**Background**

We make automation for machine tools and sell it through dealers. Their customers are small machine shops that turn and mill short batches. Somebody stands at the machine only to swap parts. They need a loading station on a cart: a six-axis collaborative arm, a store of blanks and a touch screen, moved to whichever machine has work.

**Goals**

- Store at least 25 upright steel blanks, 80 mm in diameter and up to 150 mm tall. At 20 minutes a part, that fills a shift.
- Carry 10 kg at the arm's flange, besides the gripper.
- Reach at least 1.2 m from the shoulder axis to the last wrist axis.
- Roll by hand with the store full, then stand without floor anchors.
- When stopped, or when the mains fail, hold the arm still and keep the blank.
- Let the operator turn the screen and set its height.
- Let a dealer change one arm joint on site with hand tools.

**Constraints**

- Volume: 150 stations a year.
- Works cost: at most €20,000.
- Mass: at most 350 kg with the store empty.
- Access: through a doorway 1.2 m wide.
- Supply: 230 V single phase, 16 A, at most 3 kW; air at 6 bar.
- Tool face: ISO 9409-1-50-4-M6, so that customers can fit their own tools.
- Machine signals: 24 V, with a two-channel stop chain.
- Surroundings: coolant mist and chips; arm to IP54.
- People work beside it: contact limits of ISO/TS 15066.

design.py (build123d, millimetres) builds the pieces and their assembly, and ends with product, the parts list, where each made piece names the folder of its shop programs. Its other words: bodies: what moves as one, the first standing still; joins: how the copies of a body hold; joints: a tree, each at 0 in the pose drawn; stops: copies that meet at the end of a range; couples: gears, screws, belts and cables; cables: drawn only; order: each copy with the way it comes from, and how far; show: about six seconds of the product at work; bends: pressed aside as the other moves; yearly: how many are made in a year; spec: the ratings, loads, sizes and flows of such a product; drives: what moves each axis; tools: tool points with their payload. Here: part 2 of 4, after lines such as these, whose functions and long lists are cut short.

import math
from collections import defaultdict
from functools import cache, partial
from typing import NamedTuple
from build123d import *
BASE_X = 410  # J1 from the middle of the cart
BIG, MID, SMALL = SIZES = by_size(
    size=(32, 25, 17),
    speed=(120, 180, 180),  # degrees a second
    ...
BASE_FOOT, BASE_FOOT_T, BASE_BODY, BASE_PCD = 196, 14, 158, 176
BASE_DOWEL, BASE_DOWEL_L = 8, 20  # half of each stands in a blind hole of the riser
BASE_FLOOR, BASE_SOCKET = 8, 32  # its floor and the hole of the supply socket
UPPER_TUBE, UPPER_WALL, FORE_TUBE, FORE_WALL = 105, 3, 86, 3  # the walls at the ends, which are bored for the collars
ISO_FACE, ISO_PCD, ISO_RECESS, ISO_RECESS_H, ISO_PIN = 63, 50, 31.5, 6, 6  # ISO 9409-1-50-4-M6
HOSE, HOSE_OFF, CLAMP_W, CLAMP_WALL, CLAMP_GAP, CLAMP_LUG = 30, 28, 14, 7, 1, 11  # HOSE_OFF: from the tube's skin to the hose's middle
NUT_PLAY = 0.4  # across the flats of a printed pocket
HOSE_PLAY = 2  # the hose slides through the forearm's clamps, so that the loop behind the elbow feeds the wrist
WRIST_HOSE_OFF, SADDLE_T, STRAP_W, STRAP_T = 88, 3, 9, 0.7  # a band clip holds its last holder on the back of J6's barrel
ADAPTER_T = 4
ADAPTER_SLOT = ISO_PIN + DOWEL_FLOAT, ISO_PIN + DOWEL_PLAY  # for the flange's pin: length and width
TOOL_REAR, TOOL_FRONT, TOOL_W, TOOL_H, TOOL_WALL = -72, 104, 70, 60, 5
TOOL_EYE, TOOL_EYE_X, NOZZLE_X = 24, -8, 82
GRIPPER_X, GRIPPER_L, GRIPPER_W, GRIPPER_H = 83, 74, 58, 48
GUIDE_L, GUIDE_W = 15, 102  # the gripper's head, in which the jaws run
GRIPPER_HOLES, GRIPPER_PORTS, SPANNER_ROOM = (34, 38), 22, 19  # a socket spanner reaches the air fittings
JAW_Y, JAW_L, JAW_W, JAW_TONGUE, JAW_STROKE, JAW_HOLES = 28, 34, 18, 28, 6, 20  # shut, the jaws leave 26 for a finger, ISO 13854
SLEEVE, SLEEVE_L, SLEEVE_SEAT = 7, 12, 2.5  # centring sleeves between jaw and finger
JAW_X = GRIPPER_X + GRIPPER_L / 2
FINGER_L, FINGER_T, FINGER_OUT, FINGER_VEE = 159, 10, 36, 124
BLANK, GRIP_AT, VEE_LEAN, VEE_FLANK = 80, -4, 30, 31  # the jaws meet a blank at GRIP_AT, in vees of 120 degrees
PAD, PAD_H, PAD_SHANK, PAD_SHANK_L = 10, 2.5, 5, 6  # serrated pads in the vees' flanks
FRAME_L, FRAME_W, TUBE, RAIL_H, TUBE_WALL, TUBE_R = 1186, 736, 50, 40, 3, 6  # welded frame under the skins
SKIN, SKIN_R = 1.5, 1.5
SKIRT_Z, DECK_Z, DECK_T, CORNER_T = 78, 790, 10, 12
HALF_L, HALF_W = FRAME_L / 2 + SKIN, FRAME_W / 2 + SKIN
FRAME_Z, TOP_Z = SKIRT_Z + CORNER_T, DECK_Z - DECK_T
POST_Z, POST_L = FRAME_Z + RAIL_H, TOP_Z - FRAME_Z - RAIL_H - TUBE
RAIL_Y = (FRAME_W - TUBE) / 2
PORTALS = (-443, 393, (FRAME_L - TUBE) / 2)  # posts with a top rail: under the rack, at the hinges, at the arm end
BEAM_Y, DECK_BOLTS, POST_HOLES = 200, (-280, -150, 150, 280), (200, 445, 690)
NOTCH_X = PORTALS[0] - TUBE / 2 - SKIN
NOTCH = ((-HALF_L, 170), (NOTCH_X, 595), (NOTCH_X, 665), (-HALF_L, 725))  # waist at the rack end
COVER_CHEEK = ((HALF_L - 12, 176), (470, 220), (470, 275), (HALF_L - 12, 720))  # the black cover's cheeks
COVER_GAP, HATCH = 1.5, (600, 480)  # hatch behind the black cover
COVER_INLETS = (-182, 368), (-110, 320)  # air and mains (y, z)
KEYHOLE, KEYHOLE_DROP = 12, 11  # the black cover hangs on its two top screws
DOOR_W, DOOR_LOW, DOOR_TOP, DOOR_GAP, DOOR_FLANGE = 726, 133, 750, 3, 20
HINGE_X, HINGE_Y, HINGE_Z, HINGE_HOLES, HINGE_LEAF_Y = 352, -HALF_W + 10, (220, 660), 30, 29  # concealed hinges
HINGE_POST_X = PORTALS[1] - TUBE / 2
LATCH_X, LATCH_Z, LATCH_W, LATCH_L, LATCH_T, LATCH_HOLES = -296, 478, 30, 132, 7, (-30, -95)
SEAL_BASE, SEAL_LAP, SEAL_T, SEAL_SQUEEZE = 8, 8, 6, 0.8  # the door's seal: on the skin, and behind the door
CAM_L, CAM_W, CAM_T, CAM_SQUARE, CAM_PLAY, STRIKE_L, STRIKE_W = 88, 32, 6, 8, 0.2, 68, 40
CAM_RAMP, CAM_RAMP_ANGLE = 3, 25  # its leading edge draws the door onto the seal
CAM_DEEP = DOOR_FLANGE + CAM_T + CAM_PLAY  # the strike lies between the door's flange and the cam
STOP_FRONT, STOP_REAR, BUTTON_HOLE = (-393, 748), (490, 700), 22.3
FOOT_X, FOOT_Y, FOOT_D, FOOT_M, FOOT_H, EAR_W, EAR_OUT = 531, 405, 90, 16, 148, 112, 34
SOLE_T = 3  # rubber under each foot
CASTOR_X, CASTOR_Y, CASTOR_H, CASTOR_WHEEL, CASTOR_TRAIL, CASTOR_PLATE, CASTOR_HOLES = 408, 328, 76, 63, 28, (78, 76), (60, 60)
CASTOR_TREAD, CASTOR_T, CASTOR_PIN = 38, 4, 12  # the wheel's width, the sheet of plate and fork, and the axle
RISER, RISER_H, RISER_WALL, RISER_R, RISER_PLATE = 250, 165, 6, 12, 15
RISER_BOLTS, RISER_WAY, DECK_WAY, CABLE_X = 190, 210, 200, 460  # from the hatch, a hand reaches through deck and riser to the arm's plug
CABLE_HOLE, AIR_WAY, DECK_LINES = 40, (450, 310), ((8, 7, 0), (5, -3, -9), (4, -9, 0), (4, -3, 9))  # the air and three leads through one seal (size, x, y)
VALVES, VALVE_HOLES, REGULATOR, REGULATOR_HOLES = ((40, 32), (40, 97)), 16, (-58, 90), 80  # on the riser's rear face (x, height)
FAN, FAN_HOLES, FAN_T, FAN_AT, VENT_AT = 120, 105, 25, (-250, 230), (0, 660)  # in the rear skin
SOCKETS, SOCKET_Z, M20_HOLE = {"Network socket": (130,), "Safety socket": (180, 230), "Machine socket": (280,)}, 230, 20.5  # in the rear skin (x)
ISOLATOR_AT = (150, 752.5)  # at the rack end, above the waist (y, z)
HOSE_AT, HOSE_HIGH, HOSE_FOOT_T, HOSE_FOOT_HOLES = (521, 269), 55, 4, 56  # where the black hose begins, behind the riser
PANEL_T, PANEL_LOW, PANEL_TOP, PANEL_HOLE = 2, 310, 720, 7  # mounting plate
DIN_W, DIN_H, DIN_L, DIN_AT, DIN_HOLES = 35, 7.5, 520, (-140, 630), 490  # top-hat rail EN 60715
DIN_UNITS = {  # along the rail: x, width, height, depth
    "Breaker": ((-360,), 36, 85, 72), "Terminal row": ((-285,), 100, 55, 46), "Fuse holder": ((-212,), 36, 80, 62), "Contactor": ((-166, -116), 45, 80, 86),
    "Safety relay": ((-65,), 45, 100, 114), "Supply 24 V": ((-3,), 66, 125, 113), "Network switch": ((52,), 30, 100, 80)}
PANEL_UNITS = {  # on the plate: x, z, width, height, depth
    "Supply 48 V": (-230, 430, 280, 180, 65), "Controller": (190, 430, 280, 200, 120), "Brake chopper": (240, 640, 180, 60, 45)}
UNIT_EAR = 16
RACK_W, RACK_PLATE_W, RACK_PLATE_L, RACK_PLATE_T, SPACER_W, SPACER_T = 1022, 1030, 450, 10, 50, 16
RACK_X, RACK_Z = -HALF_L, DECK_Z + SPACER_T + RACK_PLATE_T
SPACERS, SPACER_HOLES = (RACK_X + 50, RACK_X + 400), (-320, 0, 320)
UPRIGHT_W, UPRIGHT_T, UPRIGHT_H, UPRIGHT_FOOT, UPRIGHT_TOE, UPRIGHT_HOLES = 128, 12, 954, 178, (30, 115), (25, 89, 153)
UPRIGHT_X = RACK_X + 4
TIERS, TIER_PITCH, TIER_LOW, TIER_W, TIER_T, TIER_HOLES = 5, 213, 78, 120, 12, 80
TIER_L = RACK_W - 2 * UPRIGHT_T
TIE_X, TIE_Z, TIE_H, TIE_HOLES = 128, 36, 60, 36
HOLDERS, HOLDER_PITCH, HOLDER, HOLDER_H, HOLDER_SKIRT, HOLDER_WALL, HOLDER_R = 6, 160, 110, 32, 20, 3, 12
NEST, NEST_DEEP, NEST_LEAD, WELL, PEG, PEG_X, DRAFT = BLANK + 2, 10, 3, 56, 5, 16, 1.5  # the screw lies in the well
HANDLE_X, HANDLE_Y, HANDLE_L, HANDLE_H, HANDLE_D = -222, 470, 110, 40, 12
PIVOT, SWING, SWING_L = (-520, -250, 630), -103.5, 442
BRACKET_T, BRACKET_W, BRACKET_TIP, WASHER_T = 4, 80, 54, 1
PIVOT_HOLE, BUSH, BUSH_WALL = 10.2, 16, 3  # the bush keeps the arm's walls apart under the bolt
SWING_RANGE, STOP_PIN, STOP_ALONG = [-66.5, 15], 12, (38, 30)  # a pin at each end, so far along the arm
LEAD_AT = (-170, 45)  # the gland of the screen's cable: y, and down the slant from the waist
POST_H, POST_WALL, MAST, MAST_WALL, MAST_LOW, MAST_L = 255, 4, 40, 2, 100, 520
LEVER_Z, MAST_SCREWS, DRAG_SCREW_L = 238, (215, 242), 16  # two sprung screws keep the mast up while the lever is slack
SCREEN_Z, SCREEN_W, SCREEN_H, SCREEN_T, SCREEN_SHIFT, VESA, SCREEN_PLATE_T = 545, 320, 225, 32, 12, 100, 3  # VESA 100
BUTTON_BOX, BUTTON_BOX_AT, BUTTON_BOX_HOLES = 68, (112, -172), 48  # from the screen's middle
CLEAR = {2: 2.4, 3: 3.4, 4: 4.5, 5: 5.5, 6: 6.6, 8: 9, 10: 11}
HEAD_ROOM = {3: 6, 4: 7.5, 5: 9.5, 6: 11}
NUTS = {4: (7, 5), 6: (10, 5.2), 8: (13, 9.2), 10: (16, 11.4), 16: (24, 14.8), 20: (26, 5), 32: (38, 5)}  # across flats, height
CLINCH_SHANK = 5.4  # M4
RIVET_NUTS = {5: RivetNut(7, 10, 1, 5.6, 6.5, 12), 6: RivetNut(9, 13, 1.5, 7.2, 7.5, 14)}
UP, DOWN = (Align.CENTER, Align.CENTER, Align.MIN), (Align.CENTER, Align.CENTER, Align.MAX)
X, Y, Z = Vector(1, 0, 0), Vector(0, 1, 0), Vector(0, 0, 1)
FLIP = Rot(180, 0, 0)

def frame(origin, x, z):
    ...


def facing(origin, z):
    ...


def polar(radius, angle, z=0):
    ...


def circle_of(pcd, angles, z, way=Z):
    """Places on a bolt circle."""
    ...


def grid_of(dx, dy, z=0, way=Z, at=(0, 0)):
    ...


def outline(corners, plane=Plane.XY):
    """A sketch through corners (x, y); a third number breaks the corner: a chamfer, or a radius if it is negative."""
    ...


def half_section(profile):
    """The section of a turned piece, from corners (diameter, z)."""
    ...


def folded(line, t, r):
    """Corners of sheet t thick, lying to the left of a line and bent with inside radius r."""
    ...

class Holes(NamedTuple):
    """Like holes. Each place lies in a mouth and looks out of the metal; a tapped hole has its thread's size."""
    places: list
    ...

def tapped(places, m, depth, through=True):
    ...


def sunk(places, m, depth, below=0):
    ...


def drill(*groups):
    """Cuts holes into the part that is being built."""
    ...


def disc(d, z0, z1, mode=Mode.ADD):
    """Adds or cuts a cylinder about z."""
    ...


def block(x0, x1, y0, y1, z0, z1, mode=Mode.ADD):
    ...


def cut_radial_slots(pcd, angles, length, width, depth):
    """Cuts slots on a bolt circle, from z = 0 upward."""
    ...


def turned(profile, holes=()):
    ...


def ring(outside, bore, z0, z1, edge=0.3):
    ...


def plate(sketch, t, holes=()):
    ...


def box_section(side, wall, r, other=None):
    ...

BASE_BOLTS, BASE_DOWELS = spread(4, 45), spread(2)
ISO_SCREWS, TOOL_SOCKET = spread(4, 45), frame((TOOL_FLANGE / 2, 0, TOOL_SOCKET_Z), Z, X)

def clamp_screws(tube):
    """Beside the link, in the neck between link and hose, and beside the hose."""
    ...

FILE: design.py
def hose_clamp(tube, play=0):
    """One of two like halves that squeeze the link, and hold or guide the hose."""
    (near, _), (neck, _), (far, _) = clamp_screws(tube)
    with BuildPart() as half:
        with BuildSketch():
            with Locations(((near + far) / 2, 0)):
                RectangleRounded(far - near + CLAMP_LUG, CLAMP_LUG + CLAMP_GAP, 2)
            for x, d in ((0, tube), (tube / 2 + HOSE_OFF, HOSE)):
                with Locations((x, 0)):
                    Circle(d / 2 + CLAMP_WALL)
            for x, d in ((0, tube), (tube / 2 + HOSE_OFF, HOSE + play)):
                with Locations((x, 0)):
                    Circle(d / 2, mode=Mode.SUBTRACT)
            split(bisect_by=Plane.XZ.offset(-CLAMP_GAP / 2), keep=Keep.BOTTOM)
        extrude(amount=CLAMP_W / 2, both=True)
        *ends, middle = seats = [facing((x, (CLAMP_LUG + CLAMP_GAP) / 2, 0), Y) for x in (near, far, neck)]
        drill(Holes(seats, CLEAR[4], CLAMP_LUG), Holes([p * FLIP for p in ends], 9, CLAMP_LUG))
        with BuildSketch(Plane(middle)):  # a pocket in the neck takes the screw's head or holds its nut
            RegularPolygon((NUTS[4][0] + NUT_PLAY) / 2, 6, major_radius=False)
        extrude(amount=tube / 2, mode=Mode.SUBTRACT)
    return half.part


def make_upper_arm_clamp():
    return hose_clamp(UPPER_TUBE)


def make_forearm_clamp():
    return hose_clamp(FORE_TUBE, HOSE_PLAY)


def make_wrist_hose_holder():
    """About the barrel that its saddle sits on; the hose runs through it along x."""
    slot = SMALL.barrel / 2 + SADDLE_T
    with BuildPart() as holder:
        block(-HOSE / 2, HOSE / 2, 0, WRIST_HOSE_OFF, -CLAMP_W / 2, CLAMP_W / 2)
        disc(SMALL.barrel, -CLAMP_W, CLAMP_W, Mode.SUBTRACT)
        block(-HOSE, HOSE, slot, slot + 2, -STRAP_W / 2 - 0.3, STRAP_W / 2 + 0.3, Mode.SUBTRACT)
        with Locations(facing((0, WRIST_HOSE_OFF, 0), X)):
            Cylinder(HOSE / 2 + 5, HOSE)
            Cylinder(HOSE / 2, HOSE, mode=Mode.SUBTRACT)
    return holder.part


def make_band_clip():
    """Round the barrel and over the holder's saddle; its worm is left out"""
    r, corner = SMALL.barrel / 2, Vector(HOSE / 2, SMALL.barrel / 2 + SADDLE_T)
    leaves = polar(r, math.degrees(math.atan2(corner.Y, corner.X) - math.acos(r / corner.length)))
    with BuildSketch() as held:
        Circle(r)
        add(outline([(leaves.X, leaves.Y), (corner.X, corner.Y), (-corner.X, corner.Y), (-leaves.X, leaves.Y)]))
    with BuildPart() as clip:
        with BuildSketch():
            offset(held.sketch, STRAP_T)
            add(held.sketch, mode=Mode.SUBTRACT)
        extrude(amount=STRAP_W / 2, both=True)
    return clip.part


# ================================================================ tool
def tool_adapter_profile():
    pilot = ISO_RECESS - 0.03
    return [(16, 1 - ISO_RECESS_H, 0.5), (pilot, 1 - ISO_RECESS_H, 0.6), (pilot, 0), (ISO_FACE, 0, 0.5), (ISO_FACE, ADAPTER_T, 0.5), (16, ADAPTER_T, 0.5)]


def tool_adapter_holes():
    return [Holes(circle_of(ISO_PCD, ISO_SCREWS, ADAPTER_T), CLEAR[6], ADAPTER_T)]


def make_tool_adapter():
    with BuildPart() as adapter:
        revolve(half_section(tool_adapter_profile()), Axis.Z)
        drill(*tool_adapter_holes())
        cut_radial_slots(ISO_PCD, [0], *ADAPTER_SLOT, ADAPTER_T)
    return adapter.part


GRIPPER_SCREWS = grid_of(*GRIPPER_HOLES, 0, -Z, (GRIPPER_X - 3, 0))
GRIPPER_INLETS = [facing((GRIPPER_X - 3, side * GRIPPER_PORTS / 2, 0), -Z) for side in (-1, 1)]
TOOL_EYES = [facing((TOOL_EYE_X, side * TOOL_W / 2, TOOL_H / 2), Y * side) for side in (-1, 1)]


def tool_body_holes():
    return [Holes(circle_of(ISO_PCD, ISO_SCREWS, 0, -Z), CLEAR[6], TOOL_WALL), Holes(circle_of(ISO_PCD, [0], 0, -Z), ISO_PIN, TOOL_WALL, "ream"),
            sunk(GRIPPER_SCREWS, 5, TOOL_WALL), Holes(GRIPPER_INLETS, SPANNER_ROOM, TOOL_WALL), Holes(TOOL_EYES, TOOL_EYE, TOOL_WALL),
            Holes(circle_of(ISO_PCD, ISO_SCREWS, TOOL_H), HEAD_ROOM[6], TOOL_WALL),  # the flange's screws and the driver pass here
            tapped([Pos(NOZZLE_X, 0, TOOL_H)], 8, TOOL_WALL)]


def make_tool_body():
    """A length of box section that holds the gripper."""
    with BuildPart() as body:
        with BuildSketch(Plane.YZ.offset(TOOL_REAR)), Locations((0, TOOL_H / 2)):
            RectangleRounded(TOOL_W, TOOL_H, TOOL_WALL + 0.5)
            RectangleRounded(TOOL_W - 2 * TOOL_WALL, TOOL_H - 2 * TOOL_WALL, 0.5, mode=Mode.SUBTRACT)
        extrude(amount=TOOL_FRONT - TOOL_REAR)
        drill(*tool_body_holes())
    return body.part


VEE_APEX = Vector(FINGER_VEE, (BLANK / 2 + PAD_H) / math.cos(math.radians(VEE_LEAN)) - JAW_Y - GRIP_AT)
FLANKS = polar(1, 180 + VEE_LEAN), polar(1, -VEE_LEAN)  # from the apex
FINGER_IN = (VEE_APEX + FLANKS[0] * VEE_FLANK).Y
PAD_SEATS = [facing(VEE_APEX + flank * ((BLANK / 2 + PAD_H) * math.tan(math.radians(VEE_LEAN))) + Z * (FINGER_T / 2), polar(1, side * VEE_LEAN - 90)) for flank, side in zip(FLANKS, (1, -1))]


def finger_corners():
    """Cranked outward from the jaw, with a vee for round blanks."""
    root, (near, far) = JAW_W / 2, [(VEE_APEX + flank * VEE_FLANK).X for flank in FLANKS]
    return [(1, -root, -2), (JAW_L + 8, -root, -8), (JAW_L + 36, FINGER_IN, -8), (near, FINGER_IN), (VEE_APEX.X, VEE_APEX.Y, -8), (far, FINGER_IN),
            (FINGER_L, FINGER_IN, -2), (FINGER_L, FINGER_OUT, -6), (JAW_L + 16, FINGER_OUT, -12), (1, root, -2)]


def jaw_screws(z):
    return [Pos(JAW_L / 2 + side * JAW_HOLES / 2, 0, z) for side in (-1, 1)]


def finger_holes():
    return [Holes(jaw_screws(FINGER_T), SLEEVE, FINGER_T, "ream"), Holes(PAD_SEATS, PAD_SHANK, PAD_SHANK_L + 1.5, "ream", False)]


def make_finger():
    return plate(outline(finger_corners()), FINGER_T, finger_holes())


def make_gripping_pad():
    """Its head seats on z = 0, and is cut to pointed teeth."""
    pitch = PAD / 4
    with BuildPart() as pad:
        revolve(half_section([(0, -PAD_SHANK_L), (PAD_SHANK + 0.03, -PAD_SHANK_L, 0.5), (PAD_SHANK + 0.03, 0), (PAD, 0), (PAD, PAD_H), (0, PAD_H)]), Axis.Z)
        for plane in (Plane.XZ, Plane.YZ):
            for x in (-pitch, 0, pitch):
                extrude(outline([(x - 1.1, PAD_H), (x, PAD_H - 1.1), (x + 1.1, PAD_H)], plane), PAD, both=True, mode=Mode.SUBTRACT)
    return pad.part


def gripper_holes():
    return [tapped([Pos(0, 0, TOOL_WALL) * p for p in places], 5, 9) for places in (GRIPPER_SCREWS, GRIPPER_INLETS)]


def make_gripper():
    with BuildPart() as body:
        block(JAW_X - GRIPPER_L, JAW_X, -GRIPPER_W / 2, GRIPPER_W / 2, TOOL_WALL, TOOL_WALL + GRIPPER_H)
        block(JAW_X - GUIDE_L, JAW_X, -GUIDE_W / 2, GUIDE_W / 2, TOOL_WALL, TOOL_WALL + GRIPPER_H)
        chamfer(body.edges().filter_by(Axis.X), 1)
        for side in (-1, 1):  # each jaw runs in a T slot, which ends its stroke
            y0, y1 = side * (JAW_Y - JAW_STROKE - JAW_TONGUE / 2), side * (JAW_Y + JAW_STROKE + JAW_TONGUE / 2)
            block(JAW_X - 5, JAW_X, y0, y1, TOOL_WALL + 14.95, TOOL_WALL + 33.05, Mode.SUBTRACT)
            block(JAW_X - 11.05, JAW_X - 4.95, y0, y1, TOOL_WALL + 8.95, TOOL_WALL + 39.05, Mode.SUBTRACT)
        drill(*gripper_holes())
    return body.part


def jaw_holes():
    return tapped(jaw_screws(TOOL_H - FINGER_T - SLEEVE_SEAT), 5, 9.5)


def make_jaw():
    with BuildPart() as jaw:
        block(0.1, JAW_L, -JAW_W / 2, JAW_W / 2, TOOL_WALL + 15, TOOL_H - FINGER_T)
        block(-5, 0.1, -JAW_TONGUE / 2, JAW_TONGUE / 2, TOOL_WALL + 15, TOOL_WALL + 33)
        block(-11, -5, -JAW_TONGUE / 2, JAW_TONGUE / 2, TOOL_WALL + 9, TOOL_WALL + 39)
        drill(Holes(jaw_screws(TOOL_H - FINGER_T), SLEEVE, SLEEVE_SEAT), jaw_holes())
    return jaw.part


def make_centring_sleeve():
    return ring(SLEEVE - 0.03, 5.3, -SLEEVE_SEAT, SLEEVE_L - SLEEVE_SEAT, 0.2)


def make_blow_nozzle():
    """Blows the fixture clean; the air comes in at its side."""
    with BuildPart() as nozzle:
        revolve(half_section([(0, -TOOL_WALL), (8, -TOOL_WALL, 0.5), (8, 0), (40, 0, 0.5), (40, 13), (12, 30), (3, 30), (3, 4), (0, 4)]), Axis.Z)
        with Locations(facing((0, 20, 7), Y)):
            drill(Holes([Location()], 6, 20))
    return nozzle.part


def make_blanking_plug():
    return turned([(0, 2), (TOOL_EYE + 4, 2, 1), (TOOL_EYE + 4, 0), (TOOL_EYE + 0.2, 0), (TOOL_EYE + 0.2, -TOOL_WALL - 1, 0.8), (TOOL_EYE - 4, -TOOL_WALL - 1), (TOOL_EYE - 4, 0), (0, 0)])


def make_air_fitting():
    with BuildPart() as body:
        with BuildSketch():
            RegularPolygon(6, 6, major_radius=False)
        extrude(amount=4)
        revolve(half_section([(2.5, -4), (5, -4, 0.5), (5, 0), (11.8, 0), (11.8, 16.5, 0.6), (10, 16.5), (10, 19), (6.2, 19), (6.2, 2), (2.5, 2)]), Axis.Z)
        disc(6.2, 2, 4, Mode.SUBTRACT)
        disc(2.5, 0, 2, Mode.SUBTRACT)
    return body.part


def make_tool_socket():
    return turned([(0, -9), (8, -9, 0.5), (8, 0), (11, 0), (11, 3, 0.5), (8, 3), (8, 10, 0.4), (5.5, 10), (5.5, 4), (0, 4)])


def make_base_socket():
    """Takes the plug of the arm's supply cable from below."""
    return turned([(0, 12), (BASE_SOCKET + 8, 12, 3), (BASE_SOCKET + 8, 0), (BASE_SOCKET, 0), (BASE_SOCKET, -BASE_FLOOR - 20, 1), (24, -BASE_FLOOR - 20), (24, -12), (0, -12)])


# ================================================================ cart: frame; each tube runs along z from 0
CROSS_L = FRAME_W - 2 * TUBE
BEAM_L = [b - a - TUBE for a, b in zip(PORTALS, PORTALS[1:])]


def frame_tube(length, holes=(), other=TUBE):
    return plate(box_section(TUBE, TUBE_WALL, TUBE_R, other), length, holes)


def post_holes():
    return [Holes([facing((TUBE / 2, 0, z - POST_Z), X) for z in POST_HOLES], RIVET_NUTS[6].hole, TUBE_WALL)]


def hinge_post_holes():
    y = HINGE_Y + HINGE_LEAF_Y + RAIL_Y
    return [Holes([facing((-TUBE / 2, y, z + side * HINGE_HOLES / 2 - POST_Z), -X) for z in HINGE_Z for side in (-1, 1)], RIVET_NUTS[5].hole, TUBE_WALL)]


def top_rail_holes():
    """The nuts lie inside, under the top wall; a socket spanner reaches them through the other."""
    return [Holes([facing((side * TUBE / 2, 0, FRAME_W / 2 + y), X * side) for y in DECK_BOLTS], d, TUBE_WALL) for side, d in ((1, CLEAR[8]), (-1, 22))]


def make_long_rail():
    return frame_tube(FRAME_L, other=RAIL_H)


def make_cross_rail():
    return frame_tube(CROSS_L, other=RAIL_H)


def make_post():
    return frame_tube(POST_L, post_holes())


def make_hinge_post():
    return frame_tube(POST_L, hinge_post_holes())


def make_top_rail():
    return frame_tube(FRAME_W, top_rail_holes())


def make_long_beam():
    return frame_tube(BEAM_L[0])


def make_short_beam():
    return frame_tube(BEAM_L[1])


# ================================================================ cart: plates and skins
def corner_plate_sketch():
    """About the foot; the ear stands out under the skirt, at -y."""
    ear, edge, inner, back = EAR_W / 2, FOOT_Y - FRAME_W / 2, CASTOR_X - FOOT_X - 55, FOOT_Y - CASTOR_Y + 48
    return outline([(inner, edge + 2), (-ear, edge + 2, -2), (-ear, -EAR_OUT, 26), (ear, -EAR_OUT, 26), (ear, back, -6), (inner, back, -6)])


def corner_plate_holes():
    return [tapped([Pos(0, 0, CORNER_T)], FOOT_M, CORNER_T), tapped(grid_of(*CASTOR_HOLES, CORNER_T, Z, (CASTOR_X - FOOT_X, FOOT_Y - CASTOR_Y)), 6, CORNER_T)]


def make_corner_plate():
    return plate(corner_plate_sketch(), CORNER_T, corner_plate_holes())


def floor_sketch():
    """Lies on the bottom rails, notched round the posts."""
    with BuildSketch() as floor:
        Rectangle(FRAME_L - 4, FRAME_W - 4)
        with Locations(*[(x, side * RAIL_Y) for x in PORTALS for side in (-1, 1)]):
            Rectangle(TUBE + 4, TUBE + 4, mode=Mode.SUBTRACT)
    return floor.sketch


def make_floor():
    return plate(floor_sketch(), SKIN)


def side_corners():
    """A side of the cart in (x, z), with a notch over each foot's ear."""
    inner, outer = FOOT_X - EAR_W / 2 - 1, HALF_L
    return [(-outer, FRAME_Z), (-inner, FRAME_Z), (-inner, SKIRT_Z), (inner, SKIRT_Z), (inner, FRAME_Z), (outer, FRAME_Z), (outer, TOP_Z), (-outer, TOP_Z), *NOTCH[::-1]]


def front_skin_sketch():
    with BuildSketch() as skin:
        add(outline(side_corners()))
        add(outline([(-DOOR_W / 2 - DOOR_GAP, DOOR_LOW - DOOR_GAP, -2), (HINGE_POST_X, DOOR_LOW - DOOR_GAP, -2),
                     (HINGE_POST_X, DOOR_TOP + DOOR_GAP, -2), (-DOOR_W / 2 - DOOR_GAP, DOOR_TOP + DOOR_GAP, -2)]), mode=Mode.SUBTRACT)
        with Locations(STOP_FRONT):
            Circle(BUTTON_HOLE / 2, mode=Mode.SUBTRACT)
    return skin.sketch


def rear_skin_sketch():
    with BuildSketch() as skin:
        add(outline(side_corners()))
        with Locations(STOP_REAR):
            Circle(BUTTON_HOLE / 2, mode=Mode.SUBTRACT)
        with Locations(*[(x, SOCKET_Z) for xs in SOCKETS.values() for x in xs]):
            Circle(M20_HOLE / 2, mode=Mode.SUBTRACT)
        with Locations(FAN_AT, VENT_AT):  # the air comes in and leaves through filters
            Circle(FAN / 2 - 3, mode=Mode.SUBTRACT)
            with GridLocations(FAN_HOLES, FAN_HOLES, 2, 2):
                Circle(CLEAR[4] / 2, mode=Mode.SUBTRACT)
    return skin.sketch


def make_front_skin():
    return plate(front_skin_sketch(), SKIN)


def make_rear_skin():
    return plate(rear_skin_sketch(), SKIN)


RACK_END_LINE = [(-HALF_L, TOP_Z), *NOTCH[::-1], (-HALF_L, SKIRT_Z)]
SLANT = Vector(NOTCH[0][0] - NOTCH[1][0], 0, NOTCH[0][1] - NOTCH[1][1]).normalized()
LEAD_SEAT = frame(Vector(NOTCH[1][0], LEAD_AT[0], NOTCH[1][1]) + SLANT * LEAD_AT[1], Y, Y.cross(SLANT))
ISOLATOR = frame((-HALF_L, *ISOLATOR_AT), -Y, -X)


def make_rack_end_skin():
    """Folded to the waist, between the side skins."""
    with BuildPart() as skin:
        extrude(outline(folded(RACK_END_LINE, SKIN, SKIN_R), Plane.XZ), FRAME_W / 2, both=True)
        drill(Holes([LEAD_SEAT], M20_HOLE, SKIN + 0.5), Holes([ISOLATOR], BUTTON_HOLE, SKIN + 0.5))
    return skin.part


COVER_SCREWS = [(side * RAIL_Y, z) for side in (-1, 1) for z in POST_HOLES]
COVER_LOW, COVER_TOP = COVER_CHEEK[0][1], COVER_CHEEK[-1][1]


def arm_end_skin_sketch():
    with BuildSketch() as skin:
        with Locations((0, (SKIRT_Z + TOP_Z) / 2)):
            Rectangle(FRAME_W, TOP_Z - SKIRT_Z)
        with Locations((0, (COVER_LOW + COVER_TOP) / 2)):
            RectangleRounded(*HATCH, 20, mode=Mode.SUBTRACT)
        with Locations(*COVER_SCREWS):  # round the heads of the rivet nuts
            Circle(RIVET_NUTS[6].head / 2 + 1, mode=Mode.SUBTRACT)
    return skin.sketch


def make_arm_end_skin():
    return plate(arm_end_skin_sketch(), SKIN)


COVER_HALF = HALF_W + COVER_GAP + SKIN
COVER_HOLES = [(p, CLEAR[6]) for p in COVER_SCREWS] + [(p, M20_HOLE) for p in COVER_INLETS]


def keyholes_sketch():
    """Below the top screws, in (y, z)."""
    with BuildSketch() as cuts:
        for y in (-RAIL_Y, RAIL_Y):
            with Locations((y, POST_HOLES[-1] - KEYHOLE_DROP)):
                Circle(KEYHOLE / 2)
                Rectangle(CLEAR[6], KEYHOLE_DROP, align=(Align.CENTER, Align.MIN))
    return cuts.sketch


def make_end_cover():
    """Its back lies on x = 0; a cheek folds round each corner of the cart."""
    deep = HALF_L - COVER_CHEEK[1][0]
    with BuildPart() as cover:
        extrude(outline(folded([(-deep, -COVER_HALF), (SKIN, -COVER_HALF), (SKIN, COVER_HALF), (-deep, COVER_HALF)], SKIN, SKIN_R), Plane.XY.offset(COVER_LOW)), COVER_TOP - COVER_LOW, dir=Z)
        extrude(outline([(SKIN, COVER_LOW), *[(x - HALF_L, z) for x, z in COVER_CHEEK], (SKIN, COVER_TOP)], Plane.XZ), COVER_HALF, both=True, mode=Mode.INTERSECT)
        drill(*[Holes([facing((SKIN, *p), X)], d, SKIN) for p, d in COVER_HOLES])
        extrude(Plane.YZ * keyholes_sketch(), SKIN, dir=X, mode=Mode.SUBTRACT)
    return cover.part


DOOR_H, DOOR_RELIEF = DOOR_TOP - DOOR_LOW, 5
LATCH_AT = LATCH_X + DOOR_W / 2, LATCH_Z - DOOR_LOW
DOOR_HOLES = [(LATCH_AT, M20_HOLE)] + [((LATCH_AT[0], LATCH_AT[1] + dy), CLEAR[4]) for dy in LATCH_HOLES]
DOOR_TOP_FOLD, DOOR_SIDE_FOLD = (DOOR_RELIEF + SKIN + SKIN_R, DOOR_W - 40), (DOOR_RELIEF, DOOR_H - DOOR_RELIEF - SKIN - SKIN_R)  # where the flanges run


def make_door():
    """Its face lies on z = 0 and its lower left corner at the origin; flanges along the top and the latch side turn inward."""
    bend = SKIN + SKIN_R
    with BuildPart() as door:
        block(bend, DOOR_W, 0, DOOR_H - bend, -SKIN, 0)
        top = folded([(DOOR_H, -DOOR_FLANGE), (DOOR_H, 0), (DOOR_H - 2 * bend, 0)], SKIN, SKIN_R)
        extrude(outline(top, Plane.YZ.offset(DOOR_TOP_FOLD[0])), DOOR_TOP_FOLD[1] - DOOR_TOP_FOLD[0], dir=X)
        side = folded([(2 * bend, 0), (0, 0), (0, -DOOR_FLANGE)], SKIN, SKIN_R)
        extrude(outline(side, Plane.XZ.offset(-DOOR_SIDE_FOLD[0])), DOOR_SIDE_FOLD[1] - DOOR_SIDE_FOLD[0], dir=Y)
        drill(*[Holes([Pos(*p)], d, SKIN) for p, d in DOOR_HOLES])
    return door.part

def make_door_seal():
    """About the door; it sticks behind the front skin and on the hinge post. Its hollow lip is drawn solid, and into the door"""
    post, floor, lip = HINGE_POST_X + DOOR_W / 2, POST_Z + SKIN - DOOR_LOW, SEAL_SQUEEZE
    with BuildPart() as seal:
        block(-DOOR_GAP - SEAL_BASE, post, floor, DOOR_H + DOOR_GAP + SEAL_BASE, -SKIN, -SKIN - SEAL_T)
        block(0, post, floor, DOOR_H, -SKIN, lip - SKIN)
        end, top, notch = DOOR_TOP_FOLD[1], DOOR_H - lip, DOOR_H - SEAL_LAP
        extrude(outline([(lip, SEAL_LAP), (DOOR_W - lip, SEAL_LAP), (DOOR_W - lip, notch), (end, notch), (end, top), (SEAL_LAP, top), (SEAL_LAP, notch), (lip, notch)]), SKIN + SEAL_T, dir=-Z, mode=Mode.SUBTRACT)
    return seal.part


def strike_sketch():
    return outline([(0, -STRIKE_W / 2), (STRIKE_L, -STRIKE_W / 2, 10), (STRIKE_L, STRIKE_W / 2, 10), (0, STRIKE_W / 2)])


def make_strike():
    return plate(strike_sketch(), CAM_T)


def latch_cam_sketch():
    """Sits on the square of the latch's spindle."""
    with BuildSketch() as cam:
        with Locations(((CAM_W / 2 - CAM_L) / 2, 0)):
            RectangleRounded(CAM_L + CAM_W / 2, CAM_W, 8)
        Rectangle(CAM_SQUARE + 0.3, CAM_SQUARE + 0.3, mode=Mode.SUBTRACT)
    return cam.sketch


def make_latch_cam():
    """Its face on z = 0 draws against the strike; the edge at +y leads."""
    run = CAM_RAMP / math.tan(math.radians(CAM_RAMP_ANGLE))
    with BuildPart() as cam:
        extrude(latch_cam_sketch(), CAM_T, dir=Z)
        extrude(outline([(CAM_W / 2 - run, 0), (CAM_W / 2, 0), (CAM_W / 2, CAM_RAMP)], Plane.YZ), CAM_L, both=True, mode=Mode.SUBTRACT)
    return cam.part


DECK_SCREWS = [Pos(x, y, DECK_T) for x in PORTALS for y in DECK_BOLTS]
HOSE_FOOT_SCREWS = [Pos(0, side * HOSE_FOOT_HOLES / 2, HOSE_FOOT_T) for side in (-1, 1)]


def deck_sketch():
    with BuildSketch() as deck:
        RectangleRounded(2 * HALF_L, 2 * HALF_W, 2)
        for at, d in (((BASE_X, 0), DECK_WAY), (AIR_WAY, CABLE_HOLE)):
            with Locations(at):
                Circle(d / 2, mode=Mode.SUBTRACT)
    return deck.sketch


def deck_holes():
    return [sunk(DECK_SCREWS, 8, DECK_T), Holes(grid_of(RISER_BOLTS, RISER_BOLTS, DECK_T, Z, (BASE_X, 0)), CLEAR[10], DECK_T),
            tapped([Pos(x, y, DECK_T) for x in SPACERS for y in SPACER_HOLES], 8, DECK_T),
            tapped([Pos(*HOSE_AT, DECK_T - HOSE_FOOT_T) * p for p in HOSE_FOOT_SCREWS], 6, DECK_T)]


def make_deck():
    return plate(deck_sketch(), DECK_T, deck_holes())


RISER_TUBE_L = RISER_H - 2 * RISER_PLATE


def riser_face(x, z):
    return frame((x, RISER / 2, z), X, Y)


def riser_tube_holes():
    return [tapped([riser_face(x + side * VALVE_HOLES / 2, z) for x, z in VALVES for side in (-1, 1)], 3, RISER_WALL),
            tapped([riser_face(REGULATOR[0] + side * REGULATOR_HOLES / 2, REGULATOR[1]) for side in (-1, 1)], 4, RISER_WALL)]


def make_riser_tube():
    return plate(box_section(RISER, RISER_WALL, RISER_R), RISER_TUBE_L, riser_tube_holes())


def riser_plate_sketch(way):
    with BuildSketch() as square:
        RectangleRounded(RISER, RISER, RISER_R)
        Circle(way / 2, mode=Mode.SUBTRACT)
    return square.sketch


def riser_top_sketch():
    return riser_plate_sketch(BASE_SOCKET + 30)


def riser_foot_sketch():
    return riser_plate_sketch(RISER_WAY)


def riser_top_holes():
    return [tapped(circle_of(BASE_PCD, BASE_BOLTS, RISER_PLATE), 8, RISER_PLATE), Holes(circle_of(BASE_PCD, BASE_DOWELS, RISER_PLATE), BASE_DOWEL, BASE_DOWEL_L / 2 + 0.5, "ream", False)]


def riser_foot_holes():
    return [tapped(grid_of(RISER_BOLTS, RISER_BOLTS, RISER_PLATE), 10, RISER_PLATE)]


def make_riser_top():
    return plate(riser_top_sketch(), RISER_PLATE, riser_top_holes())


def make_riser_foot():
    return plate(riser_foot_sketch(), RISER_PLATE, riser_foot_holes())


PANEL_SCREWS = [(x, z) for x in PORTALS[:2] for z in POST_HOLES[1:]]
DIN_SCREWS = [(DIN_AT[0] + side * DIN_HOLES / 2, DIN_AT[1]) for side in (-1, 1)]


def unit_screws(name, z):
    _, _, w, h, _ = PANEL_UNITS[name]
    return grid_of(w + UNIT_EAR, h - 24, z)


CLINCH_NUTS = DIN_SCREWS + [tuple((Pos(x, z) * p).position)[:2] for name, (x, z, *_) in PANEL_UNITS.items() for p in unit_screws(name, 0)]


def mounting_plate_sketch():
    with BuildSketch() as panel:
        with Locations((sum(PORTALS[:2]) / 2, (PANEL_LOW + PANEL_TOP) / 2)):
            RectangleRounded(PORTALS[1] - PORTALS[0] + 36, PANEL_TOP - PANEL_LOW, 5)
        with Locations((PORTALS[0], PIVOT[2])):  # clears the rail behind the screen arm's pivot
            Rectangle(TUBE + 4, RAIL_H + 4, mode=Mode.SUBTRACT)
        with Locations(*PANEL_SCREWS):
            Circle(PANEL_HOLE / 2, mode=Mode.SUBTRACT)
        with Locations(*CLINCH_NUTS):
            Circle(CLINCH_SHANK / 2, mode=Mode.SUBTRACT)
    return panel.sketch


def make_mounting_plate():
    return plate(mounting_plate_sketch(), PANEL_T)


# ================================================================ rack
UPRIGHT_Y = (RACK_W - UPRIGHT_T) / 2
TIER_Z = [TIER_LOW + k * TIER_PITCH for k in range(TIERS)]  # middles of the rails, above the rack's plate
HOLDER_Y = [(k - (HOLDERS - 1) / 2) * HOLDER_PITCH for k in range(HOLDERS)]
RACK_SCREWS = [Pos(x, y, RACK_PLATE_T) for x in SPACERS for y in SPACER_HOLES]
UPRIGHT_SCREWS = [facing((UPRIGHT_X + x, side * UPRIGHT_Y, 0), -Z) for side in (-1, 1) for x in UPRIGHT_HOLES]
HANDLE_SCREWS = [facing((HANDLE_X + end * HANDLE_L / 2, side * HANDLE_Y, 0), -Z) for side in (-1, 1) for end in (-1, 1)]
RAIL_ENDS = [(UPRIGHT_W / 2 + side * TIER_HOLES / 2, z) for z in TIER_Z for side in (-1, 1)] + [(TIE_X, TIE_Z + side * TIE_HOLES / 2) for side in (-1, 1)]


def rack_plate_sketch():
    with BuildSketch() as sheet, Locations((RACK_X + RACK_PLATE_L / 2, 0)):
        RectangleRounded(RACK_PLATE_L, RACK_PLATE_W, 5)
    return sheet.sketch


def rack_plate_holes():
    return [sunk(RACK_SCREWS, 8, RACK_PLATE_T), Holes(UPRIGHT_SCREWS + HANDLE_SCREWS, CLEAR[6], RACK_PLATE_T)]


def make_rack_plate():
    return plate(rack_plate_sketch(), RACK_PLATE_T, rack_plate_holes())


def flat_bar(w, t, length, holes):
    """Lies along y, about its middle."""
    with BuildPart() as bar:
        Box(w, length, t)
        drill(*holes)
    return bar.part


def end_holes(apart):
    return tapped([facing((side * apart / 2, end * TIER_L / 2, 0), Y * end) for end in (-1, 1) for side in (-1, 1)], 6, 15, False)


def rack_spacer_holes():
    return [Holes([Pos(0, y, SPACER_T / 2) for y in SPACER_HOLES], CLEAR[8], SPACER_T)]


def tier_rail_holes():
    return [end_holes(TIER_HOLES), tapped([Pos(0, y, TIER_T / 2) for y in HOLDER_Y], 6, TIER_T), Holes([Pos(PEG_X, y, TIER_T / 2) for y in HOLDER_Y], PEG + 0.2, TIER_T)]


def rack_tie_holes():
    return [end_holes(TIE_HOLES)]


def make_rack_spacer():
    return flat_bar(SPACER_W, SPACER_T, FRAME_W, rack_spacer_holes())


def make_tier_rail():
    return flat_bar(TIER_W, TIER_T, TIER_L, tier_rail_holes())


def make_rack_tie():
    return flat_bar(TIE_H, TIER_T, TIER_L, rack_tie_holes())


def upright_sketch():
    return outline([(0, 0), (UPRIGHT_FOOT, 0), (UPRIGHT_FOOT, UPRIGHT_TOE[0], -20), (UPRIGHT_W, UPRIGHT_TOE[1], -20), (UPRIGHT_W, UPRIGHT_H, -8), (0, UPRIGHT_H, -8)])


def upright_holes():
    return [Holes([Pos(*p, UPRIGHT_T) for p in RAIL_ENDS], CLEAR[6], UPRIGHT_T), tapped([facing((x, 0, UPRIGHT_T / 2), -Y) for x in UPRIGHT_HOLES], 6, 15, False)]


def make_upright():
    return plate(upright_sketch(), UPRIGHT_T, upright_holes())


def holder_nest(wall=0):
    """The stepped nest, or with a wall its outside."""
    lean, step = 2 * math.tan(math.radians(DRAFT)), HOLDER_H - NEST_DEEP - wall
    top, floor = HOLDER_H - wall, HOLDER_WALL - wall
    nest, well = NEST + 2 * wall, WELL + 2 * wall
    mouth = nest + lean * NEST_DEEP
    lead_in = [(mouth, top)] if wall else [(mouth - lean * NEST_LEAD, top - NEST_LEAD), (mouth + 2 * NEST_LEAD, top)]
    return [(0, floor), (well - lean * (step - floor), floor, -1.5 - wall), (well, step, -1.5), (nest, step, -1), *lead_in, (0, top)]


def holder_body(wall=0):
    with BuildPart() as body:
        with BuildSketch(Plane.XY.offset(HOLDER_H - HOLDER_SKIRT)):
            RectangleRounded(HOLDER - 2 * wall, HOLDER - 2 * wall, HOLDER_R - wall)
        extrude(amount=HOLDER_SKIRT - wall, taper=DRAFT)
        fillet(body.edges().group_by(Axis.Z)[-1], 4.5 - wall)
    return body.part


def make_holder():
    """A moulded shell that stands on the floor of its well."""
    with BuildPart() as holder:
        add(holder_body())
        add(holder_body(HOLDER_WALL), mode=Mode.SUBTRACT)
        revolve(half_section(holder_nest(HOLDER_WALL)), Axis.Z)
        revolve(half_section(holder_nest()), Axis.Z, mode=Mode.SUBTRACT)
        with Locations((PEG_X, 0, 0)):  # clocks it on the rail
            Cone(PEG / 2 - 0.15, PEG / 2, 3, align=DOWN)
        drill(Holes([Pos(0, 0, HOLDER_WALL)], CLEAR[6], HOLDER_WALL))
    return holder.part


# ================================================================ screen arm; x runs from the pivot to the post
BRACKET_H, BRACKET_BACK = TUBE + 2 * (WASHER_T + BRACKET_T), NOTCH_X - PIVOT[0]
BRACKET_LINE = [(-BRACKET_TIP, -BRACKET_H / 2), (BRACKET_BACK, -BRACKET_H / 2), (BRACKET_BACK, BRACKET_H / 2), (-BRACKET_TIP, BRACKET_H / 2)]
SWING_STOPS = [polar(along, SWING + end) + polar((TUBE + STOP_PIN) / 2, SWING + end + side) for end, along, side in zip(SWING_RANGE, STOP_ALONG, (-90, 90))]


def pivot_bracket_holes():
    return [Holes([Pos(0, 0, BRACKET_H / 2)], PIVOT_HOLE, BRACKET_H), Holes([Pos(p + Z * (BRACKET_H / 2)) for p in SWING_STOPS], STOP_PIN, BRACKET_H)]


def make_pivot_bracket():
    with BuildPart() as fork:
        extrude(outline(folded(BRACKET_LINE, BRACKET_T, BRACKET_T), Plane.XZ), BRACKET_W / 2, both=True)
        drill(*pivot_bracket_holes())
    return fork.part


def make_stop_pin():
    with BuildPart() as pin:
        Cylinder(STOP_PIN / 2, BRACKET_H)
    return pin.part


def pivot_bush_holes():
    return [Holes([Pos(0, 0, TUBE / 2)], PIVOT_HOLE, TUBE)]


def make_pivot_bush():
    with BuildPart() as bush:
        Cylinder(BUSH / 2, TUBE)
        drill(*pivot_bush_holes())
    return bush.part


def swing_arm_holes():
    """The countersinks take the bush's welds, which are dressed flush."""
    return [Holes([facing(Z * (side * TUBE / 2), Z * side) for side in (-1, 1)], BUSH, POST_WALL, sink=BUSH + 5)]


def make_swing_arm():
    with BuildPart() as arm:
        extrude(Plane.YZ.offset(-TUBE / 2) * box_section(TUBE, POST_WALL, 2 * POST_WALL), SWING_L + TUBE)
        split(bisect_by=Plane((SWING_L, 0, 0), z_dir=(1, 0, 1)), keep=Keep.BOTTOM)
        drill(*swing_arm_holes())
    return arm.part


LEVER_SEAT = facing((0, TUBE / 2, LEVER_Z), Y)
MAST_SEATS = [facing((TUBE / 2, 0, z), X) for z in MAST_SCREWS]


def screen_post_holes():
    return [Holes([LEVER_SEAT, *MAST_SEATS], CLEAR[8], POST_WALL)]


def make_screen_post():
    with BuildPart() as post:
        extrude(Plane.XY.offset(-TUBE / 2) * box_section(TUBE, POST_WALL, 2 * POST_WALL), POST_H + TUBE / 2)
        split(bisect_by=Plane((0, 0, 0), z_dir=(1, 0, 1)), keep=Keep.TOP)
        drill(*screen_post_holes())
    return post.part


def make_mast():
    return plate(box_section(MAST, MAST_WALL, 2 * MAST_WALL), MAST_L)


SCREEN_SCREWS = grid_of(VESA, VESA, 0, -Z)
BUTTON_BOX_SCREWS = [facing((BUTTON_BOX_AT[0] + side * BUTTON_BOX_HOLES / 2, BUTTON_BOX_AT[1], 0), -Z) for side in (-1, 1)]


def screen_plate_sketch():
    """Carries the screen, and on a leg the button box."""
    half, (x, y) = VESA / 2 + 12, BUTTON_BOX_AT
    with BuildSketch() as sheet:
        add(outline([(-half, half, -6), (-half, -half, -6), (-MAST / 2 - SCREEN_SHIFT, -half - 30), (-MAST / 2 - SCREEN_SHIFT, y - 20, -6), (x + 32, y - 20, -6), (x + 32, y + 20, -6),
                     (MAST / 2, y + 20, -6), (MAST / 2, -half - 30), (half, -half, -6), (half, half, -6)]))
        with Locations(*[p.position for p in SCREEN_SCREWS + BUTTON_BOX_SCREWS]):
            Circle(CLEAR[4] / 2, mode=Mode.SUBTRACT)
    return sheet.sketch


def make_screen_plate():
    return plate(screen_plate_sketch(), SCREEN_PLATE_T)


# ================================================================ bought pieces of the cart
def screen_holes():
    return tapped(SCREEN_SCREWS, 4, 8)


def make_touch_screen():
    with BuildPart() as case:
        with BuildSketch():
            RectangleRounded(SCREEN_W, SCREEN_H, 8)
        extrude(amount=SCREEN_T)
        chamfer(case.edges().group_by(Axis.Z)[0], 6)
        fillet(case.edges().group_by(Axis.Z)[-1], 1.5)
        block(14 - SCREEN_W / 2, SCREEN_W / 2 - 14, 14 - SCREEN_H / 2, SCREEN_H / 2 - 14, SCREEN_T - 1.5, SCREEN_T, Mode.SUBTRACT)  # the glass lies in its bezel
        drill(screen_holes())
    return case.part


def button_box_holes():
    return tapped([facing((side * BUTTON_BOX_HOLES / 2, 0, 0), -Z) for side in (-1, 1)], 4, 10)


def make_button_box():
    with BuildPart() as box:
        with BuildSketch():
            RectangleRounded(BUTTON_BOX, BUTTON_BOX + 12, 8)
        extrude(amount=40)
        fillet(box.edges().group_by(Axis.Z)[-1], 3)
        drill(button_box_holes())
    return box.part


def make_start_button():
    return turned([(0, 0), (26, 0), (26, 6, 1), (20, 6), (20, 9, -2), (0, 9)])


def make_mast_plug():
    with BuildPart() as plug:
        with BuildSketch():
            RectangleRounded(MAST, MAST, 2 * MAST_WALL)
        extrude(amount=4)
        with BuildSketch():
            RectangleRounded(MAST - 2 * MAST_WALL, MAST - 2 * MAST_WALL, MAST_WALL)
        extrude(amount=-12)
        Hole(6)  # for the screen's cable
    return plug.part


LEVER_STUD = 16


def make_clamping_lever():
    with BuildPart() as lever:
        revolve(half_section([(0, -LEVER_STUD), (8, -LEVER_STUD, 0.8), (8, 0), (13, 0), (13, 6), (18.5, 6), (16, 26, -2), (0, 26)]), Axis.Z)
        extrude(outline([(0, 14), (20, 17), (63, 31, -3), (61, 39, -3), (18, 26), (0, 24)], Plane.XZ), 5.5, both=True)
    return lever.part


def make_drag_screw():
    """A spring inside pushes its nylon pad, at -z, against the mast."""
    with BuildPart() as plunger:
        add(screw([(8, 0), (0, 0)], 8, DRAG_SCREW_L - 1, 4, 0))
        disc(5, -DRAG_SCREW_L, 1 - DRAG_SCREW_L)
    return plunger.part


def make_foot_sole():
    return turned([(0, 0), (FOOT_D - 2, 0, 0.5), (FOOT_D - 2, SOLE_T), (0, SOLE_T)])


def make_levelling_foot():
    with BuildPart() as foot:
        revolve(half_section([(0, SOLE_T), (FOOT_D, SOLE_T, 1), (FOOT_D, 9, -3), (34, 21), (24, 26), (FOOT_M, 26), (FOOT_M, FOOT_H, 1.2), (0, FOOT_H)]), Axis.Z)
        with BuildSketch(Plane.XY.offset(26)):
            RegularPolygon(12, 6, major_radius=False)
        extrude(amount=10)
    return foot.part


CASTOR_AXLE = Vector(CASTOR_TRAIL, 0, CASTOR_WHEEL / 2 - CASTOR_H)


def make_castor_plate():
    with BuildPart() as top:
        with BuildSketch():
            RectangleRounded(*CASTOR_PLATE, 7)
        extrude(amount=-CASTOR_T)
        revolve(half_section([(0, -CASTOR_T), (62, -CASTOR_T), (58, -6), (12, -6), (12, -10.2), (18, -10.2), (18, -11.5), (0, -11.5)]), Axis.Z)  # race and king pin
        drill(Holes(grid_of(*CASTOR_HOLES), CLEAR[6], CASTOR_T))
    return top.part


def make_castor_fork():
    (x, _, z), inside = CASTOR_AXLE, CASTOR_TREAD / 2 + 1
    with BuildPart() as fork:
        disc(60, -10, -6.2)
        disc(12.2, -10, -6, Mode.SUBTRACT)
        for y in (-inside, inside + CASTOR_T):
            extrude(outline([(-17, -10), (17, -10), (x + 14, z - 4, -9), (x - 6, z - 13, -9)], Plane.XZ.offset(-y)), CASTOR_T, dir=-Y)
        with Locations(facing(CASTOR_AXLE, Y)):
            Cylinder(CASTOR_PIN / 2, 2 * (inside + CASTOR_T))
    return fork.part


def make_castor_wheel():
    bore, rim = CASTOR_PIN + 0.2, CASTOR_TREAD / 2
    hub, web = rim + 0.8, rim - 4
    with BuildPart() as wheel:
        revolve(half_section([(bore, -hub), (22, -hub), (22, -web), (46, -web), (48, -rim), (CASTOR_WHEEL, -rim, -4),
                              (CASTOR_WHEEL, rim, -4), (48, rim), (46, web), (22, web), (22, hub), (bore, hub)]), Axis.Z)
    return wheel.part


def handle_holes():
    return tapped([facing((side * HANDLE_L / 2, 0, 0), -Z) for side in (-1, 1)], 6, 12)


def make_handle():
    with BuildPart() as bow:
        with BuildLine(Plane.XZ):
            FilletPolyline((-HANDLE_L / 2, 0), (-HANDLE_L / 2, HANDLE_H), (HANDLE_L / 2, HANDLE_H), (HANDLE_L / 2, 0), radius=18)
        with BuildSketch(), Locations((-HANDLE_L / 2, 0)):
            Circle(HANDLE_D / 2)
        sweep()
        drill(handle_holes())
    return bow.part


HINGE_REACH = HINGE_POST_X - RIVET_NUTS[5].head_t - HINGE_X
HINGE_SCREWS = [facing((HINGE_REACH - 3, HINGE_LEAF_Y, side * HINGE_HOLES / 2), -X) for side in (-1, 1)]


def make_hinge_leaf():
    """The half on the post, about the door's axis."""
    with BuildPart() as leaf:
        disc(12, -8, 0)
        disc(6, 0, 18)
        block(-3, 3, 0, HINGE_LEAF_Y + 3, -8, 0)
        block(0, HINGE_REACH, HINGE_LEAF_Y - 3, HINGE_LEAF_Y + 3, -8, 0)
        block(HINGE_REACH - 3, HINGE_REACH, HINGE_LEAF_Y - 8, HINGE_LEAF_Y + 8, -23, 23)
        drill(Holes(HINGE_SCREWS, CLEAR[5], 3))
    return leaf.part


def make_hinge_eye():
    """The half on the door."""
    door = -HALF_W + SKIN - HINGE_Y
    with BuildPart() as eye:
        disc(12, 0, 20)
        block(-30, 3, door, door + 3, 0, 20)
        disc(6.1, 0, 20, Mode.SUBTRACT)
    return eye.part


def latch_holes():
    return tapped([facing((0, y, 0), -Z) for y in LATCH_HOLES], 4, LATCH_T - 1)


def make_latch_plate():
    """Lies on the door, about the spindle."""
    with BuildPart() as body:
        with BuildSketch(), Locations((0, 18 - LATCH_L / 2)):
            RectangleRounded(LATCH_W, LATCH_L, 6)
        extrude(amount=LATCH_T)
        chamfer(body.edges().group_by(Axis.Z)[-1], 2)
        disc(20, 2.8 - CAM_DEEP, 0)
        disc(12.1, -CAM_DEEP, LATCH_T, Mode.SUBTRACT)
        drill(latch_holes())
    return body.part


SPINDLE_END = 0.5 - CAM_DEEP - CAM_T  # short of the cam's back, so that the screw clamps the cam


def latch_handle_holes():
    return tapped([facing((0, 0, SPINDLE_END), -Z)], 6, 12)


def make_latch_handle():
    with BuildPart() as grip:
        with BuildSketch(Plane.XY.offset(LATCH_T + 0.1)), Locations((0, 10 - 55)):
            RectangleRounded(20, 110, 8)
        extrude(amount=8)
        fillet(grip.edges().group_by(Axis.Z)[-1], 2.5)
        disc(12, 2.7 - CAM_DEEP, LATCH_T + 1)
        disc(18, -CAM_DEEP, 2.7 - CAM_DEEP)
        block(-CAM_SQUARE / 2, CAM_SQUARE / 2, -CAM_SQUARE / 2, CAM_SQUARE / 2, SPINDLE_END, -CAM_DEEP)
        with Locations((0, -86, LATCH_T + 8)):  # keyhole
            Box(2, 8, 6, mode=Mode.SUBTRACT)
        drill(latch_handle_holes())
    return grip.part


LEGEND_T = 0.5


def make_stop_button():
    """The collar seats on the legend ring at z = 0."""
    return turned([(0, -13), (22, -13, 0.5), (22, 0), (29.5, 0), (29.5, 11, -1.2), (18, 11), (18, 20), (40, 20, -1.5), (40, 39, -9), (0, 39)])


def make_isolator_knob():
    with BuildPart() as knob:
        disc(22, -13, 0)
        disc(48, 0, 16)
        block(-6, 6, -24, 24, 16, 32)
        drill(Holes([facing((6, 15, 24), X)], 8, 12))  # takes a padlock when it is off
    return knob.part


def make_legend_ring():
    return turned([(BUTTON_HOLE, 0), (56, 0), (56, LEGEND_T), (BUTTON_HOLE, LEGEND_T)])


def contact_block(w, h, deep):
    """Ring nut and contacts behind the panel, whose back lies on z = 0."""
    with BuildPart() as body:
        disc(29, -12, 0)
        block(-w / 2, w / 2, -h / 2, h / 2, -deep, -12)
        disc(22, -12, 0, Mode.SUBTRACT)
        drill(Holes(grid_of(w / 2, h - 10, -deep, -Z), 6, 3))  # terminals
    return body.part


def make_stop_contacts():
    return contact_block(20, 29, 45)


def make_isolator():
    return contact_block(42, 50, 60)


def panel_fitting(d, long, bore):
    """The body of a gland, connector or bulkhead union; its M20 thread points to -z."""
    with BuildPart() as body:
        revolve(half_section([(bore, -12), (20, -12, 0.8), (20, 0), (d, 0), (d, long, -3), (bore, long)]), Axis.Z)
        with BuildSketch():
            RegularPolygon(12, 6, major_radius=False)
            Circle(bore / 2, mode=Mode.SUBTRACT)
        extrude(amount=5)
    return body.part


def make_mains_inlet_plug():
    """Three shrouded pins; the mains cord's coupler locks on the shroud."""
    with BuildPart() as plug:
        add(panel_fitting(23, 20, 15))
        disc(15, -12, 2)
        with Locations((0, 0, 2)), PolarLocations(4.2, 3):
            Cylinder(1.25, 10, align=UP)
    return plug.part


def make_cable_gland():
    return panel_fitting(23, 24, 7.2)


def signal_socket(d):
    """A sealed panel socket; the plug's ring locks on its shroud."""
    with BuildPart() as socket:
        add(panel_fitting(d, 16, 15))
        disc(15, -12, 6)
    return socket.part


def make_air_inlet():
    return panel_fitting(20, 16, 8.2)


def make_deck_grommet():
    """Solid rubber, which grips each line in a hole of its own."""
    hole, t = CABLE_HOLE, DECK_T
    return turned([(0, 3), (hole + 8, 3, 1.5), (hole + 8, 0), (hole + 2.6, 0), (hole + 2.6, -t), (hole + 6, -t), (hole, -t - 3), (0, -t - 3)], [Holes([Pos(x, y, 3)], d, t + 6) for d, x, y in DECK_LINES])


def make_hose_holder():
    """The hose runs through it along x."""
    with BuildPart() as holder:
        with BuildSketch():
            RectangleRounded(HOSE, HOSE_FOOT_HOLES + 16, 4)
        extrude(amount=HOSE_FOOT_T)
        block(-HOSE / 2, HOSE / 2, -8, 8, 0, HOSE_HIGH)
        with Locations(facing((0, 0, HOSE_HIGH), X)):
            Cylinder(HOSE / 2 + 5, HOSE)
            Cylinder(HOSE / 2, HOSE, mode=Mode.SUBTRACT)
        drill(Holes(HOSE_FOOT_SCREWS, CLEAR[6], HOSE_FOOT_T))
    return holder.part


def make_earth_stud():
    """With its lock washer, ring lug and nut; the lug points to +y."""
    with BuildPart() as stud:
        disc(6, 0, 14)
        disc(12, 0, 4)
        block(-3.5, 3.5, 0, 18, 1, 7)
        add(Pos(0, 0, 4) * nut(6))
    return stud.part


def make_fan():
    with BuildPart() as fan:
        with BuildSketch():
            RectangleRounded(FAN, FAN, 6)
            Circle(FAN / 2 - 3, mode=Mode.SUBTRACT)
        extrude(amount=FAN_T)
        disc(44, 0, FAN_T - 2)
        with PolarLocations(0, 2, 45):  # struts
            Box(FAN - 4, 5, 3, align=UP)
        with Locations((0, 0, FAN_T / 2)), PolarLocations(37, 7):  # blades
            Box(34, 24, 1.5, rotation=(35, 0, 0))
        drill(Holes(grid_of(FAN_HOLES, FAN_HOLES, FAN_T), CLEAR[4], FAN_T))
    return fan.part


FILTER_T = 7


def make_fan_filter():
    with BuildPart() as grille:
        with BuildSketch():
            RectangleRounded(FAN + 4, FAN + 4, 6)
            with GridLocations(0, 10, 1, 9):
                Rectangle(88, 6, mode=Mode.SUBTRACT)
        extrude(amount=FILTER_T)
        drill(Holes(grid_of(FAN_HOLES, FAN_HOLES, FILTER_T), CLEAR[4], FILTER_T))
    return grille.part


def make_top_hat_rail():
    line = [(-DIN_W / 2, DIN_H - 1), (-13.5, DIN_H - 1), (-13.5, 0), (13.5, 0), (13.5, DIN_H - 1), (DIN_W / 2, DIN_H - 1)]
    with BuildPart() as rail:
        extrude(outline(folded(line, 1, 0.3), Plane.YZ), DIN_L / 2, both=True)
        drill(Holes([Pos(side * DIN_HOLES / 2, 0, 1) for side in (-1, 1)], CLEAR[4], 1))
    return rail.part


def din_unit(name):
    """Switchgear that clips round the rail's lips, with a row of terminals along each end."""
    _, w, h, deep = DIN_UNITS[name]
    with BuildPart() as unit:
        side = [(-h / 2, 3), (h / 2, 3), (h / 2, 0.7 * deep), (h / 2 - 14, 0.7 * deep), (h / 2 - 14, deep), (14 - h / 2, deep), (14 - h / 2, 0.7 * deep), (-h / 2, 0.7 * deep)]
        extrude(outline(side, Plane.YZ), w / 2, both=True)
        block(-w, w, -DIN_W / 2, DIN_W / 2, DIN_H - 1, DIN_H, Mode.SUBTRACT)
        block(-w, w, 0.7 - DIN_W / 2, DIN_W / 2 - 0.7, 0, DIN_H, Mode.SUBTRACT)
        with Locations((0, 0, 0.7 * deep)), GridLocations(10, h - 14, int(w // 11), 2):
            Cylinder(2.5, 6, mode=Mode.SUBTRACT)
    return unit.part


def panel_unit(name):
    """A vented case with an ear at each side and a row of terminals along the top."""
    _, _, w, h, deep = PANEL_UNITS[name]
    with BuildPart() as unit:
        Box(w, h, deep, align=UP)
        fillet(unit.edges().filter_by(Axis.Z), 3)
        Box(w + 2 * UNIT_EAR, h, 2, align=UP)
        with Locations((0, 0, deep)), GridLocations(14, 0, int(w // 20), 1):
            Box(5, h / 2, 4, mode=Mode.SUBTRACT)
        block(-w / 3, w / 3, h / 2, h / 2 + 10, 20, 38)
        drill(Holes(unit_screws(name, 2), CLEAR[4], 2))
    return unit.part


VALVE_T, VALVE_PLUG = 18, 10
VALVE_PORTS = [facing((x, side * 25.5, VALVE_T / 2), Y * side) for x, side in ((-9.5, -1), (9.5, -1), (0, 1))]
VALVE_SCREWS = [Pos(side * VALVE_HOLES / 2, 0, VALVE_T) for side in (-1, 1)]
REGULATOR_SCREWS = [Pos(side * REGULATOR_HOLES / 2, 0, 3) for side in (-1, 1)]


def air_valve(*coils):
    """Lies on its side: outlets at -y, supply at +y; coils: where each begins along x."""
    with BuildPart() as valve:
        block(-35, 42, -13.5, 13.5, 0, VALVE_T)
        for x in coils:
            block(x, x + math.copysign(26, x), -20, 13.5, 0.2, VALVE_T - 0.2)
        with Locations(*VALVE_PORTS):
            Cylinder(6, 12, align=DOWN)
        drill(Holes(VALVE_PORTS, 6, VALVE_PLUG), Holes(VALVE_SCREWS, CLEAR[3], VALVE_T))
    return valve.part


def make_valve():
    return air_valve(42)


def make_gripper_valve():
    return air_valve(42, -35)


def make_valve_plug():
    return turned([(0, -VALVE_PLUG), (6, -VALVE_PLUG, 0.5), (6, 3), (8, 3), (8, 12, 0.5), (0, 12)])


REGULATOR_PORT = 34  # each way from its middle
